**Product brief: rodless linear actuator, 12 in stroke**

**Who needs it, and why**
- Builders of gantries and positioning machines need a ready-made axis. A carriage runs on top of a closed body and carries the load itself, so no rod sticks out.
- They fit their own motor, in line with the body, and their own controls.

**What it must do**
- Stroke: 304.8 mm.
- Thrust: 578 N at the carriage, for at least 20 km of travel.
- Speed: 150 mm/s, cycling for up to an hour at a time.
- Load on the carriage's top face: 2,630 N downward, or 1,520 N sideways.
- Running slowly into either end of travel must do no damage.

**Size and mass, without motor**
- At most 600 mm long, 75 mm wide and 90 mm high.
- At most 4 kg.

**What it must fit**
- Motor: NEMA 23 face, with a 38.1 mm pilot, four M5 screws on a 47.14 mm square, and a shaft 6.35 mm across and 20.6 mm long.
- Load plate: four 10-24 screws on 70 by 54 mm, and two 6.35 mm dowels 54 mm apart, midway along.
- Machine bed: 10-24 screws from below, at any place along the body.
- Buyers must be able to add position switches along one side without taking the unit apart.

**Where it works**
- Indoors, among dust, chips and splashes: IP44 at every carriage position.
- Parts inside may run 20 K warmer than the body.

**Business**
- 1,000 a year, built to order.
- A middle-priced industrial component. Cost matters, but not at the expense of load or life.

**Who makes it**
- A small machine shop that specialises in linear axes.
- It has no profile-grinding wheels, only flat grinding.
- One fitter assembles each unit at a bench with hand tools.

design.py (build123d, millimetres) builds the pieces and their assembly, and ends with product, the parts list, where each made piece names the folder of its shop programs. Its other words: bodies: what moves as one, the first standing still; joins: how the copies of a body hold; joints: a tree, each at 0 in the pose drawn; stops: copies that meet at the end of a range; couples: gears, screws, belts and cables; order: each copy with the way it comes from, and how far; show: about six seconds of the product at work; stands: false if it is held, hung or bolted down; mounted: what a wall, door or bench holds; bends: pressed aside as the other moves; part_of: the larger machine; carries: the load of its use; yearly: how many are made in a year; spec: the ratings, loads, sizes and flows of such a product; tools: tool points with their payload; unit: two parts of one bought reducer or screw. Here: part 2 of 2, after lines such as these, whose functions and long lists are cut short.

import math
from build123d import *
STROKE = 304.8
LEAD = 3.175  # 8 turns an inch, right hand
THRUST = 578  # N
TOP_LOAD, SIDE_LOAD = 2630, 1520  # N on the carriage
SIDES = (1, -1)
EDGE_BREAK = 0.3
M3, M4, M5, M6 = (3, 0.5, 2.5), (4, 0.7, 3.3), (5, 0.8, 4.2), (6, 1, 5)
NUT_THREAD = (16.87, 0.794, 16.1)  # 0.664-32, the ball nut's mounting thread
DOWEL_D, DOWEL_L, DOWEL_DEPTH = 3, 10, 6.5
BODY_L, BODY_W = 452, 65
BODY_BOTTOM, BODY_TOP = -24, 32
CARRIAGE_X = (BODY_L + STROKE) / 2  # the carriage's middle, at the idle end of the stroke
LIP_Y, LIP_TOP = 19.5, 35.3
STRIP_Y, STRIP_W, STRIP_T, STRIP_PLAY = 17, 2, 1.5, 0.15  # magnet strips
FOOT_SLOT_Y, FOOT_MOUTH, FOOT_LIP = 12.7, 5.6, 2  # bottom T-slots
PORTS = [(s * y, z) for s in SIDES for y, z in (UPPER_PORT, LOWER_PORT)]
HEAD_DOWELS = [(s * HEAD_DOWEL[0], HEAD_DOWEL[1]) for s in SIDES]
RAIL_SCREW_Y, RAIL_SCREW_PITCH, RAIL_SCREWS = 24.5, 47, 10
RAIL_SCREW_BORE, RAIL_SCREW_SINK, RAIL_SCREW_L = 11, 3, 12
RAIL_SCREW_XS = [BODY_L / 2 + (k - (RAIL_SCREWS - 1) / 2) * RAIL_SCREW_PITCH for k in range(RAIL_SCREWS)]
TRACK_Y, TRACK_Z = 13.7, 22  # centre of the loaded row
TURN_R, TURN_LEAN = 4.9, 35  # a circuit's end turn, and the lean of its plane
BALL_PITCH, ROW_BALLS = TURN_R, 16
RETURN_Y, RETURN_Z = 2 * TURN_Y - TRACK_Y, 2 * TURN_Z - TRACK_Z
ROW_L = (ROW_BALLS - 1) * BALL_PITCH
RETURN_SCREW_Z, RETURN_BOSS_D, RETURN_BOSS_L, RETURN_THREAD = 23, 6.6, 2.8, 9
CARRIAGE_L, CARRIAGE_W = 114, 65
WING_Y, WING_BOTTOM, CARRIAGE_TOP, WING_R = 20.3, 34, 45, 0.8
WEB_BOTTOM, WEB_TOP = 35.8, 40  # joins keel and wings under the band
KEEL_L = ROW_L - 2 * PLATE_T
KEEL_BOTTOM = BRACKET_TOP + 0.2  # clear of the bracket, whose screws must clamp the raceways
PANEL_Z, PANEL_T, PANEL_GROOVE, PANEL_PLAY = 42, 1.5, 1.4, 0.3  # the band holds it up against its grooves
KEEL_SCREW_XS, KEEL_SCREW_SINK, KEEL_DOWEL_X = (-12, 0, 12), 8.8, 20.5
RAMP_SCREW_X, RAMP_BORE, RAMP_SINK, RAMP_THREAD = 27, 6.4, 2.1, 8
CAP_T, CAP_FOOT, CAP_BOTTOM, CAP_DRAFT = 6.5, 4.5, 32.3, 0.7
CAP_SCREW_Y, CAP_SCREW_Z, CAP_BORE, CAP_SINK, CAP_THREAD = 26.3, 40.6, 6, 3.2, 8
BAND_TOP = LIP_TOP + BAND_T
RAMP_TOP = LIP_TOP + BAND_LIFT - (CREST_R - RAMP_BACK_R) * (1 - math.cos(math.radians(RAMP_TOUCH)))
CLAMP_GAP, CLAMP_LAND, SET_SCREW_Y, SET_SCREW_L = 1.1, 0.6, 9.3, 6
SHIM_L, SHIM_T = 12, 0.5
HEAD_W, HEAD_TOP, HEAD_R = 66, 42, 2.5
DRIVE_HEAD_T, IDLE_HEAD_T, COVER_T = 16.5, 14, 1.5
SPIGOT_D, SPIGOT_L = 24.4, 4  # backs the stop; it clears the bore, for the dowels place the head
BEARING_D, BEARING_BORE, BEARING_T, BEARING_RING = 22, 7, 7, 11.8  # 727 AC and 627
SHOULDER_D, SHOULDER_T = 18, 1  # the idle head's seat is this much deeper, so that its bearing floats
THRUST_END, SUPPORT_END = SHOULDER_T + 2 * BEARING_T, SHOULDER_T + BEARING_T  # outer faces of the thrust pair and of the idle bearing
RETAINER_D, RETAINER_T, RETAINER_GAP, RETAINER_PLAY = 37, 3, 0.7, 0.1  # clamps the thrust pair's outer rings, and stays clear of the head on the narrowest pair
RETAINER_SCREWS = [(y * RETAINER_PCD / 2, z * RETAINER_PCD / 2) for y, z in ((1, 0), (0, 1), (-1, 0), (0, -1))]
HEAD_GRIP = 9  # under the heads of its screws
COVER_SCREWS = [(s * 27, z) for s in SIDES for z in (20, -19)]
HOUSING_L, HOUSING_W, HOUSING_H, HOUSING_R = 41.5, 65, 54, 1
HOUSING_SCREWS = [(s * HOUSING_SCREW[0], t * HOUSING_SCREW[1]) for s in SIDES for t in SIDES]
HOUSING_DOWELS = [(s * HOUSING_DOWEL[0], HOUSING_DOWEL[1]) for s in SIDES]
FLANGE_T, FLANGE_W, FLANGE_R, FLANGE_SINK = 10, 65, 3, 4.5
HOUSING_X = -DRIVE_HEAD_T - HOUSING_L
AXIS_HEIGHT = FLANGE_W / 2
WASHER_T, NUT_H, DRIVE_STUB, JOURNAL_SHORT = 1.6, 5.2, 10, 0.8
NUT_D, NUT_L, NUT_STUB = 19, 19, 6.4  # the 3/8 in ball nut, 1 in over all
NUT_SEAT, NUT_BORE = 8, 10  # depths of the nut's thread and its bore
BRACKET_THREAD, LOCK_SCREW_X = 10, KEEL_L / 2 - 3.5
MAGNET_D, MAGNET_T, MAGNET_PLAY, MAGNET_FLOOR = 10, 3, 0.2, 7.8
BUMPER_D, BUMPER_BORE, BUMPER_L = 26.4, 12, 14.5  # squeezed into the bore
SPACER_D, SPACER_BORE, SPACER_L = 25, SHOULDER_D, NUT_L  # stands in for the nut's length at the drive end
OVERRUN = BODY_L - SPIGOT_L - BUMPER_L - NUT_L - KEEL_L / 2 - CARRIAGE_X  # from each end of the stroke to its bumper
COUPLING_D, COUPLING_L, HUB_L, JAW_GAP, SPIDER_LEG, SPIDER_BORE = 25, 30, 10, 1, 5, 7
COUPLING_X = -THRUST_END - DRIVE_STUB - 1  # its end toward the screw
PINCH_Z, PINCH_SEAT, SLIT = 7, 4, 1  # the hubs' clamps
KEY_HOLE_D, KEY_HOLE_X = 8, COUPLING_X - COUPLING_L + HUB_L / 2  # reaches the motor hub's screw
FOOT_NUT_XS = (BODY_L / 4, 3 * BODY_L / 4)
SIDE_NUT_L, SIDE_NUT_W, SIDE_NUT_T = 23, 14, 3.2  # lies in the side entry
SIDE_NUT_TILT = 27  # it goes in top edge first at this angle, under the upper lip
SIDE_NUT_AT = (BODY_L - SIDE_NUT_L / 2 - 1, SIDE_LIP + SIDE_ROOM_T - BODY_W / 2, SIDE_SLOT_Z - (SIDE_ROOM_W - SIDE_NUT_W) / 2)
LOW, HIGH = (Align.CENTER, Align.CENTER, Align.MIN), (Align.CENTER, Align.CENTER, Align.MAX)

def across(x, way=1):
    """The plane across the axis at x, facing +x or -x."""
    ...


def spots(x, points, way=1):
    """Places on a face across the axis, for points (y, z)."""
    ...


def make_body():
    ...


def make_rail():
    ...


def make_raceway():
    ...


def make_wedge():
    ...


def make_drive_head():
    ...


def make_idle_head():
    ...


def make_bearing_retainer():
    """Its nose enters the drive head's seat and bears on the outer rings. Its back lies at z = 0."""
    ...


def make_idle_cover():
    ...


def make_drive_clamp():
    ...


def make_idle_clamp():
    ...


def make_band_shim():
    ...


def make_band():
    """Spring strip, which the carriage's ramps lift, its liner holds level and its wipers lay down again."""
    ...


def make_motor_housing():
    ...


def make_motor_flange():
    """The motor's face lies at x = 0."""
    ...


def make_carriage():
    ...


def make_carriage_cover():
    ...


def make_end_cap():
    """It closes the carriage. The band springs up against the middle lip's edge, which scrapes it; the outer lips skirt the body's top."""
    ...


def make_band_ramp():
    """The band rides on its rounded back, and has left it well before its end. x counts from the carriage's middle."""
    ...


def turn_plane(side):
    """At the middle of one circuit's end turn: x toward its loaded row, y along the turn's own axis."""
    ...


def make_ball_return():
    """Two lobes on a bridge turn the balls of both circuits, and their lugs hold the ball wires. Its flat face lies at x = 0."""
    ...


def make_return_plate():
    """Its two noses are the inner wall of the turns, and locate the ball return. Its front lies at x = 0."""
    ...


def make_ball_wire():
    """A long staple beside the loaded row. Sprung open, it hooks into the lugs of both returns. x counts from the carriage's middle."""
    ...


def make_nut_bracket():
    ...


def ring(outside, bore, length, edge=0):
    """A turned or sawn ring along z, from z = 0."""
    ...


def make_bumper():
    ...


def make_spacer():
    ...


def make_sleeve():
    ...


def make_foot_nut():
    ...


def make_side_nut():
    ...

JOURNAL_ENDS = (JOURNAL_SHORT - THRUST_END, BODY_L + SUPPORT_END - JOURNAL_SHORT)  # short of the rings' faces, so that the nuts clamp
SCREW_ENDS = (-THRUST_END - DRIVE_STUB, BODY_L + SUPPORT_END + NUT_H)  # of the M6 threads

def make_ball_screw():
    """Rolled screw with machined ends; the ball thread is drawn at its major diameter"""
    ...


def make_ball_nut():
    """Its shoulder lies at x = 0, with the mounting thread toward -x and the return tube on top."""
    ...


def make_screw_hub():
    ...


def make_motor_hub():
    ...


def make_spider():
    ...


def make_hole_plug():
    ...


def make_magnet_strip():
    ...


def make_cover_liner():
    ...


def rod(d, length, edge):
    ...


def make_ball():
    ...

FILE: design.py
def socket_screw(d, length, head_d=0, head_h=0, key=2.5, button=False):
    """Cap, button or set screw. The head bears at z = 0, and the shank points to -z."""
    with BuildPart() as screw:
        with Locations((0, 0, -length)):
            Cylinder(d / 2, length, align=LOW)
        chamfer(screw.edges().sort_by(Axis.Z)[0], 0.12 * d)
        if button:
            with BuildSketch(Plane.XZ):
                with BuildLine():
                    Polyline((0.4 * d, head_h), (0, head_h), (0, 0), (head_d / 2, 0), (head_d / 2, 0.15 * head_h))
                    RadiusArc((0.4 * d, head_h), (head_d / 2, 0.15 * head_h), 0.55 * head_d)
                make_face()
            revolve(axis=Axis.Z)
        elif head_d:
            Cylinder(head_d / 2, head_h, align=LOW)
            chamfer(screw.edges().sort_by(Axis.Z)[-1], 0.1 * head_h)
        with BuildSketch(Plane.XY.offset(head_h)):
            RegularPolygon(key / 2, 6, major_radius=False)
        extrude(amount=-0.55 * (head_h or 0.7 * d), mode=Mode.SUBTRACT)
    return screw.part


def hex_nut(height, collar=0):
    """An M6 nut on z = 0, with the collar of a nylon insert if it has one."""
    with BuildPart() as nut:
        with BuildSketch():
            RegularPolygon(5, 6, major_radius=False)
        extrude(amount=height)
        with BuildSketch(Plane.XZ):
            Polygon((0, 0), (5, 0), (6, 0.8), (6, height - 0.8), (5, height), (0, height), align=None)
        revolve(axis=Axis.Z, mode=Mode.INTERSECT)
        if collar:
            with Locations((0, 0, height)):
                Cone(4.7, 4, collar, align=LOW)
        Hole(M6[0] / 2)
    return nut.part


def circuit(side):
    """The ball centres of one circuit, from the carriage's middle: loaded row, return row, and the turn at each end."""
    xs = [k * BALL_PITCH - ROW_L / 2 for k in range(ROW_BALLS)]
    bend = [turn_plane(side).from_local_coords((TURN_R * math.cos(a), 0, TURN_R * math.sin(a))) for a in (math.pi / 3, 2 * math.pi / 3)]
    turns = [(end * (ROW_L / 2 + p.X), p.Y, p.Z) for end in SIDES for p in bend]
    return [(x, side * TRACK_Y, TRACK_Z) for x in xs] + [(x, side * RETURN_Y, RETURN_Z) for x in xs] + turns


if __name__ == "__main__":
    frame = Pos(0, 0, AXIS_HEIGHT)
    middle = frame * Pos(BODY_L / 2, 0, 0)
    drive_end, idle_end = frame * Rot(0, 0, 180), frame * Pos(BODY_L, 0, 0)
    slide = frame * Pos(CARRIAGE_X, 0, 0)
    both_ways = [Rot(0, 0, 0), Rot(0, 0, 180)]
    heads = [(drive_end, DRIVE_HEAD_T), (idle_end, IDLE_HEAD_T)]
    thrust_pair = [drive_end * across(SHOULDER_T + k * BEARING_T).location for k in range(2)]
    retainer_back = DRIVE_HEAD_T + RETAINER_GAP + RETAINER_T
    screw_hub = frame * Pos(COUPLING_X, 0, 0) * Rot(0, 0, 180)
    motor_hub = frame * Pos(COUPLING_X - COUPLING_L, 0, 0)

    rail, raceway, strip, ball, wire = make_rail(), make_raceway(), make_magnet_strip(), make_ball(), make_ball_wire()
    plate, ball_return, ramp, end_cap = make_return_plate(), make_ball_return(), make_band_ramp(), make_end_cap()
    bumper, shim, foot_nut = make_bumper(), make_band_shim(), make_foot_nut()
    inner_ring, outer_ring = ring(BEARING_RING, BEARING_BORE, BEARING_T), ring(BEARING_D, BEARING_RING + 0.6, BEARING_T)
    dowel, magnet = rod(DOWEL_D, DOWEL_L, EDGE_BREAK), rod(MAGNET_D, MAGNET_T, 0.2)
    rail_screw, cover_screw = socket_screw(4, RAIL_SCREW_L, 7.6, 2.2, 2.5, True), socket_screw(4, 10, 7.6, 2.2, 2.5, True)
    head_screw, housing_screw = socket_screw(4, 20, 7, 4, 3), socket_screw(4, 55, 7, 4, 3)
    short_screw, return_screw = socket_screw(3, 10, 5.5, 3), socket_screw(3, 12, 5.5, 3)
    ramp_screw, set_screw = socket_screw(3, 8, 5.7, 1.65, 2, True), socket_screw(5, SET_SCREW_L)

    assembly = Compound(children=[
        frame * make_body(),  # Body-1
        *[middle * way * Pos(0, TRACK_Y, TRACK_Z) * rail for way in both_ways],  # Rail
        frame * make_wedge(),  # Wedge-1
        *[frame * Pos(x, s * RAIL_SCREW_Y, BODY_TOP - RAIL_SCREW_SINK) * rail_screw for s in SIDES for x in RAIL_SCREW_XS],  # Rail screw
        *[middle * Pos(0, s * STRIP_Y, LIP_TOP - STRIP_T - STRIP_PLAY) * strip for s in SIDES],  # Magnet strip
        *[frame * Pos(x, s * FOOT_SLOT_Y, BODY_BOTTOM + FOOT_LIP) * foot_nut for x in FOOT_NUT_XS for s in SIDES],  # Foot nut
        frame * Pos(*SIDE_NUT_AT) * Rot(90, 0, 0) * make_side_nut(),  # Side nut-1
        drive_end * make_drive_head(),  # Drive head-1
        idle_end * make_idle_head(),  # Idle head-1
        *[end * spot * head_screw for end, _ in heads for spot in spots(HEAD_GRIP, PORTS)],  # Head screw
        *[end * spot * dowel for end, _ in heads for spot in spots(-DOWEL_L / 2, HEAD_DOWELS)],  # Head dowel
        *[place * outer_ring for place in thrust_pair],  # Thrust outer ring
        *[place * inner_ring for place in thrust_pair],  # Thrust inner ring
        drive_end * across(retainer_back, -1).location * make_bearing_retainer(),  # Bearing retainer-1
        *[drive_end * spot * short_screw for spot in spots(retainer_back, RETAINER_SCREWS)],  # Retainer screw
        idle_end * across(SHOULDER_T).location * outer_ring,  # Bearing outer ring-1
        idle_end * across(SHOULDER_T).location * inner_ring,  # Bearing inner ring-1
        idle_end * across(IDLE_HEAD_T).location * make_idle_cover(),  # Idle cover-1
        *[idle_end * spot * cover_screw for spot in spots(IDLE_HEAD_T + COVER_T, COVER_SCREWS)],  # Cover screw
        frame * make_band(),  # Band-1
        *[end * Pos(t / 2, 0, BAND_TOP) * shim for end, t in heads],  # Band shim
        drive_end * Pos(DRIVE_HEAD_T / 2, 0, 0) * make_drive_clamp(),  # Drive clamp-1
        idle_end * Pos(IDLE_HEAD_T / 2, 0, 0) * make_idle_clamp(),  # Idle clamp-1
        *[end * Pos(t / 2, s * SET_SCREW_Y, BAND_TOP + SHIM_T + SET_SCREW_L) * set_screw for end, t in heads for s in SIDES],  # Band screw
        frame * across(SPIGOT_L).location * make_spacer(),  # Spacer-1
        *[frame * across(x).location * bumper for x in (SPIGOT_L + SPACER_L, BODY_L - SPIGOT_L - BUMPER_L)],  # Bumper
        frame * Pos(HOUSING_X, 0, 0) * make_motor_housing(),  # Motor housing-1
        frame * Pos(HOUSING_X - FLANGE_T, 0, 0) * make_motor_flange(),  # Motor flange-1
        *[frame * spot * housing_screw for spot in spots(HOUSING_X - FLANGE_T + FLANGE_SINK, HOUSING_SCREWS, -1)],  # Housing screw
        *[frame * spot * dowel for x in (-DRIVE_HEAD_T, HOUSING_X) for spot in spots(x - DOWEL_L / 2, HOUSING_DOWELS)],  # Dowel
        frame * Pos(KEY_HOLE_X, HOUSING_W / 2, PINCH_Z) * Rot(-90, 0, 0) * make_hole_plug(),  # Hole plug-1
        frame * make_ball_screw(),  # Ball screw-1
        frame * across(-SHOULDER_T).location * make_sleeve(),  # Sleeve-1
        drive_end * across(THRUST_END).location * ring(12, 6.4, WASHER_T),  # Washer-1
        drive_end * across(THRUST_END + WASHER_T).location * hex_nut(NUT_H, 1.8),  # Lock nut-1
        idle_end * across(SUPPORT_END).location * hex_nut(NUT_H),  # Idle nut-1
        screw_hub * make_screw_hub(),  # Screw hub-1
        frame * Pos(COUPLING_X - COUPLING_L / 2, 0, 0) * make_spider(),  # Spider-1
        motor_hub * make_motor_hub(),  # Motor hub-1
        *[hub * Pos(HUB_L / 2, PINCH_SEAT, PINCH_Z) * Rot(-90, 0, 0) * short_screw for hub in (screw_hub, motor_hub)],  # Pinch screw
        slide * make_carriage(),  # Carriage-1
        *[slide * way * Pos(0, -TRACK_Y, TRACK_Z) * raceway for way in both_ways],  # Raceway
        slide * make_nut_bracket(),  # Nut bracket-1
        *[slide * Pos(s * KEEL_DOWEL_X, 0, KEEL_BOTTOM - DOWEL_L / 2) * dowel for s in SIDES],  # Keel dowel
        *[slide * Pos(x, 0, WEB_TOP - KEEL_SCREW_SINK) * head_screw for x in KEEL_SCREW_XS],  # Keel screw
        slide * Pos(KEEL_L / 2, 0, 0) * make_ball_nut(),  # Ball nut-1
        slide * Pos(LOCK_SCREW_X, -NUT_THREAD[0] / 2 - 3, 0) * Rot(90, 0, 0) * socket_screw(3, 3, key=1.5),  # Nut lock screw-1
        *[slide * Pos(0, s * MAGNET_FLOOR, 0) * Rot(-90 * s, 0, 0) * magnet for s in SIDES],  # Switch magnet
        *[slide * Pos(*centre) * ball for s in SIDES for centre in circuit(s)],  # Ball
        *[slide * way * Pos(ROW_L / 2, 0, 0) * plate for way in both_ways],  # Return plate
        *[slide * way * Pos(ROW_L / 2, 0, 0) * ball_return for way in both_ways],  # Ball return
        *[slide * way * spots(ROW_L / 2 + RETURN_BOSS_L, [(0, RETURN_SCREW_Z)])[0] * return_screw for way in both_ways],  # Return screw
        *[slide * way * Pos(0, 0, TRACK_Z) * wire for way in both_ways],  # Ball wire
        *[slide * way * ramp for way in both_ways],  # Band ramp
        *[slide * way * Pos(RAMP_SCREW_X, 0, RAMP_TOP - RAMP_SINK) * ramp_screw for way in both_ways],  # Ramp screw
        slide * Pos(0, 0, PANEL_Z) * make_carriage_cover(),  # Carriage cover-1
        slide * Pos(0, 0, PANEL_Z) * make_cover_liner(),  # Cover liner-1
        *[slide * way * Pos(CARRIAGE_L / 2, 0, 0) * end_cap for way in both_ways],  # End cap
        *[slide * way * spot * short_screw for way in both_ways for spot in spots(CARRIAGE_L / 2 + CAP_T - CAP_SINK, [(s * CAP_SCREW_Y, CAP_SCREW_Z) for s in SIDES])],  # Cap screw
    ])


def copies(name, first, last=None):
    """Names of copies: 1 to first, or first to last."""
    return [f"{name}-{k}" for k in (range(first, last + 1) if last else range(1, first + 1))]


def made(name, material, finish, **more):
    return {name: {"folder": name.lower().replace(" ", "_"), "material": material, "finish": finish, **more}}


def put(names, way, travel, **more):
    return {"put": names if isinstance(names, list) else [names], "from": way, "travel": travel, **more}


def thread(size, start, end, male=False):
    return {"male": male, "d": size[0], "pitch": size[1], "from": start, "to": end}


ANODISED, CAP_PLASTIC = "#5d6358 anodised aluminium", "#585c52 plastic"
BALL_SCREW = "rolled ball screw and nut 0.375 x 0.125 in, ends machined, 578 N for 25.4 km"
THRUST_BEARING = "angular contact ball bearing 727 AC, 7 x 22 x 7, 25 deg, C 2.9 kN, C0 1.1 kN, matched back to back"
COUPLING = "jaw coupling 25 x 30 with clamp hubs, bores 4.76 and 6.35, 5 N m"
HUB_THREAD = [thread(M3, [HUB_L / 2, -SLIT / 2, PINCH_Z], [HUB_L / 2, -9, PINCH_Z])]
UP, DOWN, IDLE, DRIVE, FAR, NEAR = [0, 0, 1], [0, 0, -1], [1, 0, 0], [-1, 0, 0], [0, 1, 0], [0, -1, 0]
LOOP = 2 * ROW_BALLS + 4  # balls in one circuit
TRAVEL = [-STROKE - OVERRUN, OVERRUN]
TOOL_POINT = [CARRIAGE_X, 0, AXIS_HEIGHT + CARRIAGE_TOP]


def pair(k):
    """The same ball of both circuits."""
    return [f"Ball-{k + 1}", f"Ball-{LOOP + k + 1}"]


def end_turn(name, end, inward):
    """A return, laid open side up, takes two greased balls a lobe; the plate's noses close them in."""
    first = 2 * ROW_BALLS + 2 * (end - 1)
    return {"group": name, "steps": [
        {"put": [f"Ball return-{end}"]}, put(pair(first), inward, 15), put(pair(first + 1), inward, 15), put(f"Return plate-{end}", inward, 15),
    ]}


def loaded_row(side, way):
    """With that side up, the balls lie in the raceway's groove until the wire is hooked over them."""
    balls = copies("Ball", (side - 1) * LOOP + 1, (side - 1) * LOOP + ROW_BALLS)
    return [put(balls[0::2], way, 25), put(balls[1::2], way, 25), put(f"Ball wire-{side}", way, 30)]


# The unit is sold without motor, switches or cables, so it has no drive and no supply of its own.
product = {
    "name": "Rodless ball screw actuator, 305 mm stroke",
    "yearly": 1000,
    "pieces": {
        **made("Body", "aluminium 6063-T6", ANODISED),
        **made("Rail", "bearing steel 100Cr6", "ground steel"),
        **made("Wedge", "aluminium 6061-T6", "aluminium"),
        **made("Foot nut", "mild steel S235", "zinc steel"),
        **made("Side nut", "mild steel S235", "#c4c3ae zinc steel"),
        **made("Drive head", "aluminium 6061-T6", ANODISED),
        **made("Idle head", "aluminium 6061-T6", ANODISED),
        **made("Bearing retainer", "aluminium 6061-T6", "aluminium"),
        **made("Idle cover", "aluminium 5052-H32", ANODISED),
        **made("Band", "stainless spring steel 301", "#e4e2d2 stainless steel", flexible=True),
        **made("Band shim", "stainless steel 304", "stainless steel"),
        **made("Drive clamp", "aluminium 6061-T6", ANODISED),
        **made("Idle clamp", "aluminium 6061-T6", ANODISED),
        **made("Spacer", "aluminium 6061-T6", "aluminium"),
        **made("Bumper", "TPU", "#77776f rubber"),
        **made("Motor housing", "aluminium 6063-T6", ANODISED),
        **made("Motor flange", "aluminium 6061-T6", ANODISED),
        **made("Sleeve", "free-cutting steel 11SMnPb30", "blackened steel"),
        **made("Carriage", "aluminium 6061-T6", ANODISED),
        **made("Raceway", "bearing steel 100Cr6", "ground steel"),
        **made("Nut bracket", "aluminium 6061-T6", "aluminium", threads=[thread(NUT_THREAD, [KEEL_L / 2, 0, 0], [KEEL_L / 2 - NUT_SEAT, 0, 0])]),
        **made("Return plate", "acetal (POM)", "#d8d8d0 plastic"),
        **made("Ball return", "acetal (POM)", "#d8d8d0 plastic"),
        **made("Ball wire", "stainless spring steel 301", "stainless steel", flexible=True),
        **made("Band ramp", "acetal (POM)", "#9a4a36 plastic"),
        **made("Carriage cover", "aluminium 5052-H32", ANODISED),
        **made("End cap", "acetal (POM)", CAP_PLASTIC),
        "Ball screw": {"bought": BALL_SCREW, "material": "bearing steel", "finish": "bright steel", "grams": 230,
                       "threads": [thread(M6, [end, 0, 0], [journal, 0, 0], True) for end, journal in zip(SCREW_ENDS, JOURNAL_ENDS)]},
        "Ball nut": {"bought": BALL_SCREW, "material": "bearing steel", "finish": "grey steel", "grams": 45,
                     "threads": [thread(NUT_THREAD, [0, 0, 0], [-NUT_STUB, 0, 0], True)]},
        "Screw hub": {"bought": COUPLING, "material": "aluminium", "finish": "aluminium", "grams": 16, "threads": HUB_THREAD},
        "Motor hub": {"bought": COUPLING, "material": "aluminium", "finish": "aluminium", "grams": 16, "threads": HUB_THREAD},
        "Spider": {"bought": COUPLING, "material": "TPU", "finish": "red rubber", "grams": 3},
        "Thrust outer ring": {"bought": THRUST_BEARING, "material": "bearing steel", "finish": "ground steel", "grams": 9},
        "Thrust inner ring": {"bought": THRUST_BEARING, "material": "bearing steel", "finish": "ground steel", "grams": 4},
        "Bearing outer ring": {"bought": "BEARING 627"},
        "Bearing inner ring": {"bought": "BEARING 627"},
        "Cover liner": {"bought": "UHMW-PE wear tape 40 x 0.5, self-adhesive", "material": "UHMW-PE", "finish": "#e8e8e0 plastic", "grams": 2},
        "Magnet strip": {"bought": "flexible magnet strip 2 x 1.5, self-adhesive", "material": "bonded ferrite", "finish": "black plastic", "grams": 5},
        "Hole plug": {"bought": "hole plug 8 mm, flat head 11, panel 0.8 to 2.5", "material": "pa66", "finish": "black plastic", "grams": 0.33},
        "Ball": {"bought": "BALL 4.76"},
        "Switch magnet": {"bought": "MAGNET 10x3"},
        "Dowel": {"bought": "ISO2338 3x10"},
        "Head dowel": {"bought": "ISO2338 3x10"},
        "Keel dowel": {"bought": "ISO2338 3x10"},
        "Rail screw": {"bought": "ISO7380 M4x12", "finish": "#a89c84 steel"},
        "Cover screw": {"bought": "ISO7380 M4x10"},
        "Ramp screw": {"bought": "ISO7380 M3x8"},
        "Head screw": {"bought": "ISO4762 M4x20"},
        "Keel screw": {"bought": "ISO4762 M4x20"},
        "Housing screw": {"bought": "ISO4762 M4x55"},
        "Return screw": {"bought": "ISO4762 M3x12"},
        "Cap screw": {"bought": "ISO4762 M3x10", "finish": "blackened steel"},
        "Retainer screw": {"bought": "ISO4762 M3x10"},
        "Pinch screw": {"bought": "ISO4762 M3x10"},
        "Band screw": {"bought": "ISO4026 M5x6", "finish": "blackened steel"},
        "Nut lock screw": {"bought": "ISO4026 M3x3"},
        "Washer": {"bought": "ISO7089 M6"},
        "Lock nut": {"bought": "ISO7040 M6"},
        "Idle nut": {"bought": "ISO4032 M6"},
    },
    "bodies": {
        "frame": ["Body-1"],
        "screw": ["Ball screw-1", "Sleeve-1", "Washer-1", "Lock nut-1", "Idle nut-1", "Screw hub-1", "Spider-1", "Motor hub-1",
                  *copies("Pinch screw", 2), *copies("Thrust inner ring", 2), "Bearing inner ring-1"],
        "carriage": ["Carriage-1", "Nut bracket-1", "Ball nut-1", "Nut lock screw-1", "Carriage cover-1", "Cover liner-1", *copies("Keel screw", 3),
                     *copies("Cap screw", 4), *copies("Ball", 2 * LOOP),
                     *[copy for name in ("Raceway", "Keel dowel", "Switch magnet", "Return plate", "Ball return", "Return screw",
                                         "Ball wire", "Band ramp", "Ramp screw", "End cap") for copy in copies(name, 2)]],
    },
    "joins": [
        *[[strip, "Body-1", "glue"] for strip in copies("Magnet strip", 2)],
        # The slot nuts slide freely, shut in by the heads, until the user's screws clamp them
        *[[nut, "Body-1", "rests"] for nut in [*copies("Foot nut", 4), "Side nut-1"]],
        *[[ring_, "Body-1", "press"] for ring_ in copies("Bumper", 2)],
        ["Rail-2", "Body-1", "clamp"],
        *[[pin, "Body-1", "press"] for pin in copies("Head dowel", 4)],
        *[[pin, "Drive head-1", "press"] for pin in copies("Dowel", 1, 2)],
        *[[pin, "Motor housing-1", "press"] for pin in copies("Dowel", 3, 4)],
        *[[pin, "Carriage-1", "press"] for pin in copies("Keel dowel", 2)],
        *[[disc, "Nut bracket-1", "glue"] for disc in copies("Switch magnet", 2)],
        ["Screw hub-1", "Ball screw-1", "clamp"],
        ["Cover liner-1", "Carriage cover-1", "glue"],
        ["Hole plug-1", "Motor housing-1", "snap"],
    ],
    "joints": [
        {"name": "travel", "type": "slide", "on": "frame", "moves": "carriage", "at": [CARRIAGE_X, 0, AXIS_HEIGHT + TRACK_Z], "axis": IDLE, "range": TRAVEL},
        {"name": "screw", "type": "hinge", "on": "frame", "moves": "screw", "at": [0, 0, AXIS_HEIGHT], "axis": IDLE, "range": [-360 * x / LEAD for x in reversed(TRAVEL)]},
    ],
    "couples": [{"follows": "travel", "drive": "screw", "ratio": -LEAD / 360, "between": ["Ball nut-1", "Ball screw-1"], "unit": True}],
    "stops": [
        {"joint": "travel", "at": TRAVEL[1], "between": ["Ball nut-1", "Bumper-2"]},
        {"joint": "travel", "at": TRAVEL[0], "between": ["Nut bracket-1", "Bumper-1"]},
    ],
    "bends": [["Band-1", other] for other in ("Carriage-1", "Cover liner-1", *copies("Band ramp", 2), *copies("Ramp screw", 2), *copies("End cap", 2))],
    "part_of": "gantry or positioning machine, whose builder fits the NEMA 23 motor",
    "tools": [{"on": "Carriage-1", "at": TOOL_POINT, "payload_kg": round(TOP_LOAD / 9.81)}],
    "carries": [{"on": ["Carriage-1"], "newtons": TOP_LOAD}],
    "order": [
        {"put": ["Body-1"]},
        put(copies("Magnet strip", 2), UP, 10),
        put(copies("Head dowel", 1, 2), DRIVE, 15),
        put(copies("Head dowel", 3, 4), IDLE, 15),
        put("Bumper-1", DRIVE, 45),
        put("Spacer-1", DRIVE, 30),
        put(copies("Foot nut", 4), IDLE, BODY_L),
        {"group": "drive head", "steps": [{"put": ["Drive head-1"]}, put(copies("Dowel", 1, 2), DRIVE, 15)]},
        put("@drive head", DRIVE, 15),
        put(copies("Head screw", 1, 4), DRIVE, 35),
        put("Wedge-1", IDLE, BODY_L + 10),
        put(copies("Rail", 2), IDLE, BODY_L + 10),
        put(copies("Rail screw", 2 * RAIL_SCREWS), UP, 25),  # the near row is tightened with its rail pushed home; the far row is only started
        {"group": "carriage", "steps": [
            {"put": ["Carriage-1"]},
            put(copies("Keel dowel", 2), DOWN, 15),
            put(copies("Raceway", 2), DOWN, 15),
            put("Nut bracket-1", DOWN, 15),
            put(copies("Keel screw", 3), UP, 35),
            put("Switch magnet-1", FAR, 10),
            put("Switch magnet-2", NEAR, 10),
            end_turn("drive turn", 2, IDLE),
            put("@drive turn", DRIVE, 30),
            put("Return screw-2", DRIVE, 30),
            *[put(pair(ROW_BALLS + k), IDLE, CARRIAGE_L) for k in range(ROW_BALLS)],
            end_turn("idle turn", 1, DRIVE),
            put("@idle turn", IDLE, 30),
            put("Return screw-1", IDLE, 30),
            *loaded_row(1, FAR),
            *loaded_row(2, NEAR),
            put(copies("Band ramp", 2), UP, 15),
            put(copies("Ramp screw", 2), UP, 20),
            put(["Ball screw-1", "Ball nut-1"], IDLE, BODY_L + 30),
            put("Nut lock screw-1", NEAR, 10),
        ]},
        put("@carriage", IDLE, BODY_L + 50),  # with the wedge let down; the far row of screws then sets the preload
        put("Sleeve-1", DRIVE, 50),
        *[put([f"Thrust outer ring-{k}", f"Thrust inner ring-{k}"], DRIVE, 45) for k in (1, 2)],
        put("Bearing retainer-1", DRIVE, 30),
        put(copies("Retainer screw", 4), DRIVE, 30),  # 0.5 N m, crosswise, with medium threadlocker
        put("Band-1", UP, 20),
        {"group": "cover", "steps": [{"put": ["Carriage cover-1"]}, put("Cover liner-1", DOWN, 10)]},
        put("@cover", DRIVE, CARRIAGE_L + 5),
        put(copies("End cap", 2), UP, 20),
        put(copies("Cap screw", 1, 2), IDLE, 20),
        put(copies("Cap screw", 3, 4), DRIVE, 20),
        put("Bumper-2", IDLE, 35),
        put("Idle head-1", IDLE, 25),
        put(copies("Head screw", 5, 8), IDLE, 30),
        put(["Bearing outer ring-1", "Bearing inner ring-1"], IDLE, 20),
        put("Washer-1", DRIVE, 30),
        put("Lock nut-1", DRIVE, 30),  # 3 N m, against a key in the screw's idle end
        put("Idle nut-1", IDLE, 15),  # 1.5 N m, against the lock nut; it clamps the inner ring on the screw's shoulder
        put(copies("Band shim", 2), UP, 15),
        put("Drive clamp-1", DRIVE, 25),
        put("Idle clamp-1", IDLE, 20),
        put(copies("Band screw", 4), UP, 12),  # 0.5 N m, with medium threadlocker; more bows the clamps
        put("Idle cover-1", IDLE, 10),
        put(copies("Cover screw", 4), IDLE, 15),
        put("Screw hub-1", DRIVE, 20),
        put("Pinch screw-1", NEAR, 25),
        put("Spider-1", DRIVE, 20),
        put("Motor hub-1", DRIVE, 20),
        put("Pinch screw-2", FAR, 25),
        put("Motor housing-1", DRIVE, 50),
        put(copies("Dowel", 3, 4), DRIVE, 15),
        put("Motor flange-1", DRIVE, 15),
        put(copies("Housing screw", 4), DRIVE, 65),
        put("Hole plug-1", FAR, 15),
        put("Side nut-1", [0, -math.sin(math.radians(SIDE_NUT_TILT)), -math.cos(math.radians(SIDE_NUT_TILT))], 20,
            turn={"at": [*SIDE_NUT_AT[:2], AXIS_HEIGHT + SIDE_NUT_AT[2] + SIDE_NUT_W / 2], "axis": DRIVE, "angle": SIDE_NUT_TILT}),
    ],
    "show": [
        {"move": {"screw": 360 * STROKE / LEAD}, "seconds": 2.5},
        {"move": {"screw": 180 * STROKE / LEAD}, "seconds": 1.5},
        {"move": {"screw": 0}, "seconds": 2},
    ],
    "stands": False,
    "mounted": ["Body-1"],
    "spec": {
        "size": [BODY_L + IDLE_HEAD_T + COVER_T - HOUSING_X + FLANGE_T, HEAD_W, AXIS_HEIGHT + CARRIAGE_TOP],
        "grams": 2900,
        "ip": 44,
        "mates": [["Motor flange-1", "NEMA 23"]],
        "work": [{"drive": "screw", "by": "motor", "out": "travel", "travel": STROKE, "newtons": THRUST}],
        "loads": [{"on": "Carriage-1", "newtons": SIDE_LOAD, "way": FAR, "at": TOOL_POINT}, {"joint": "travel", "newtons": THRUST}],
    },
}
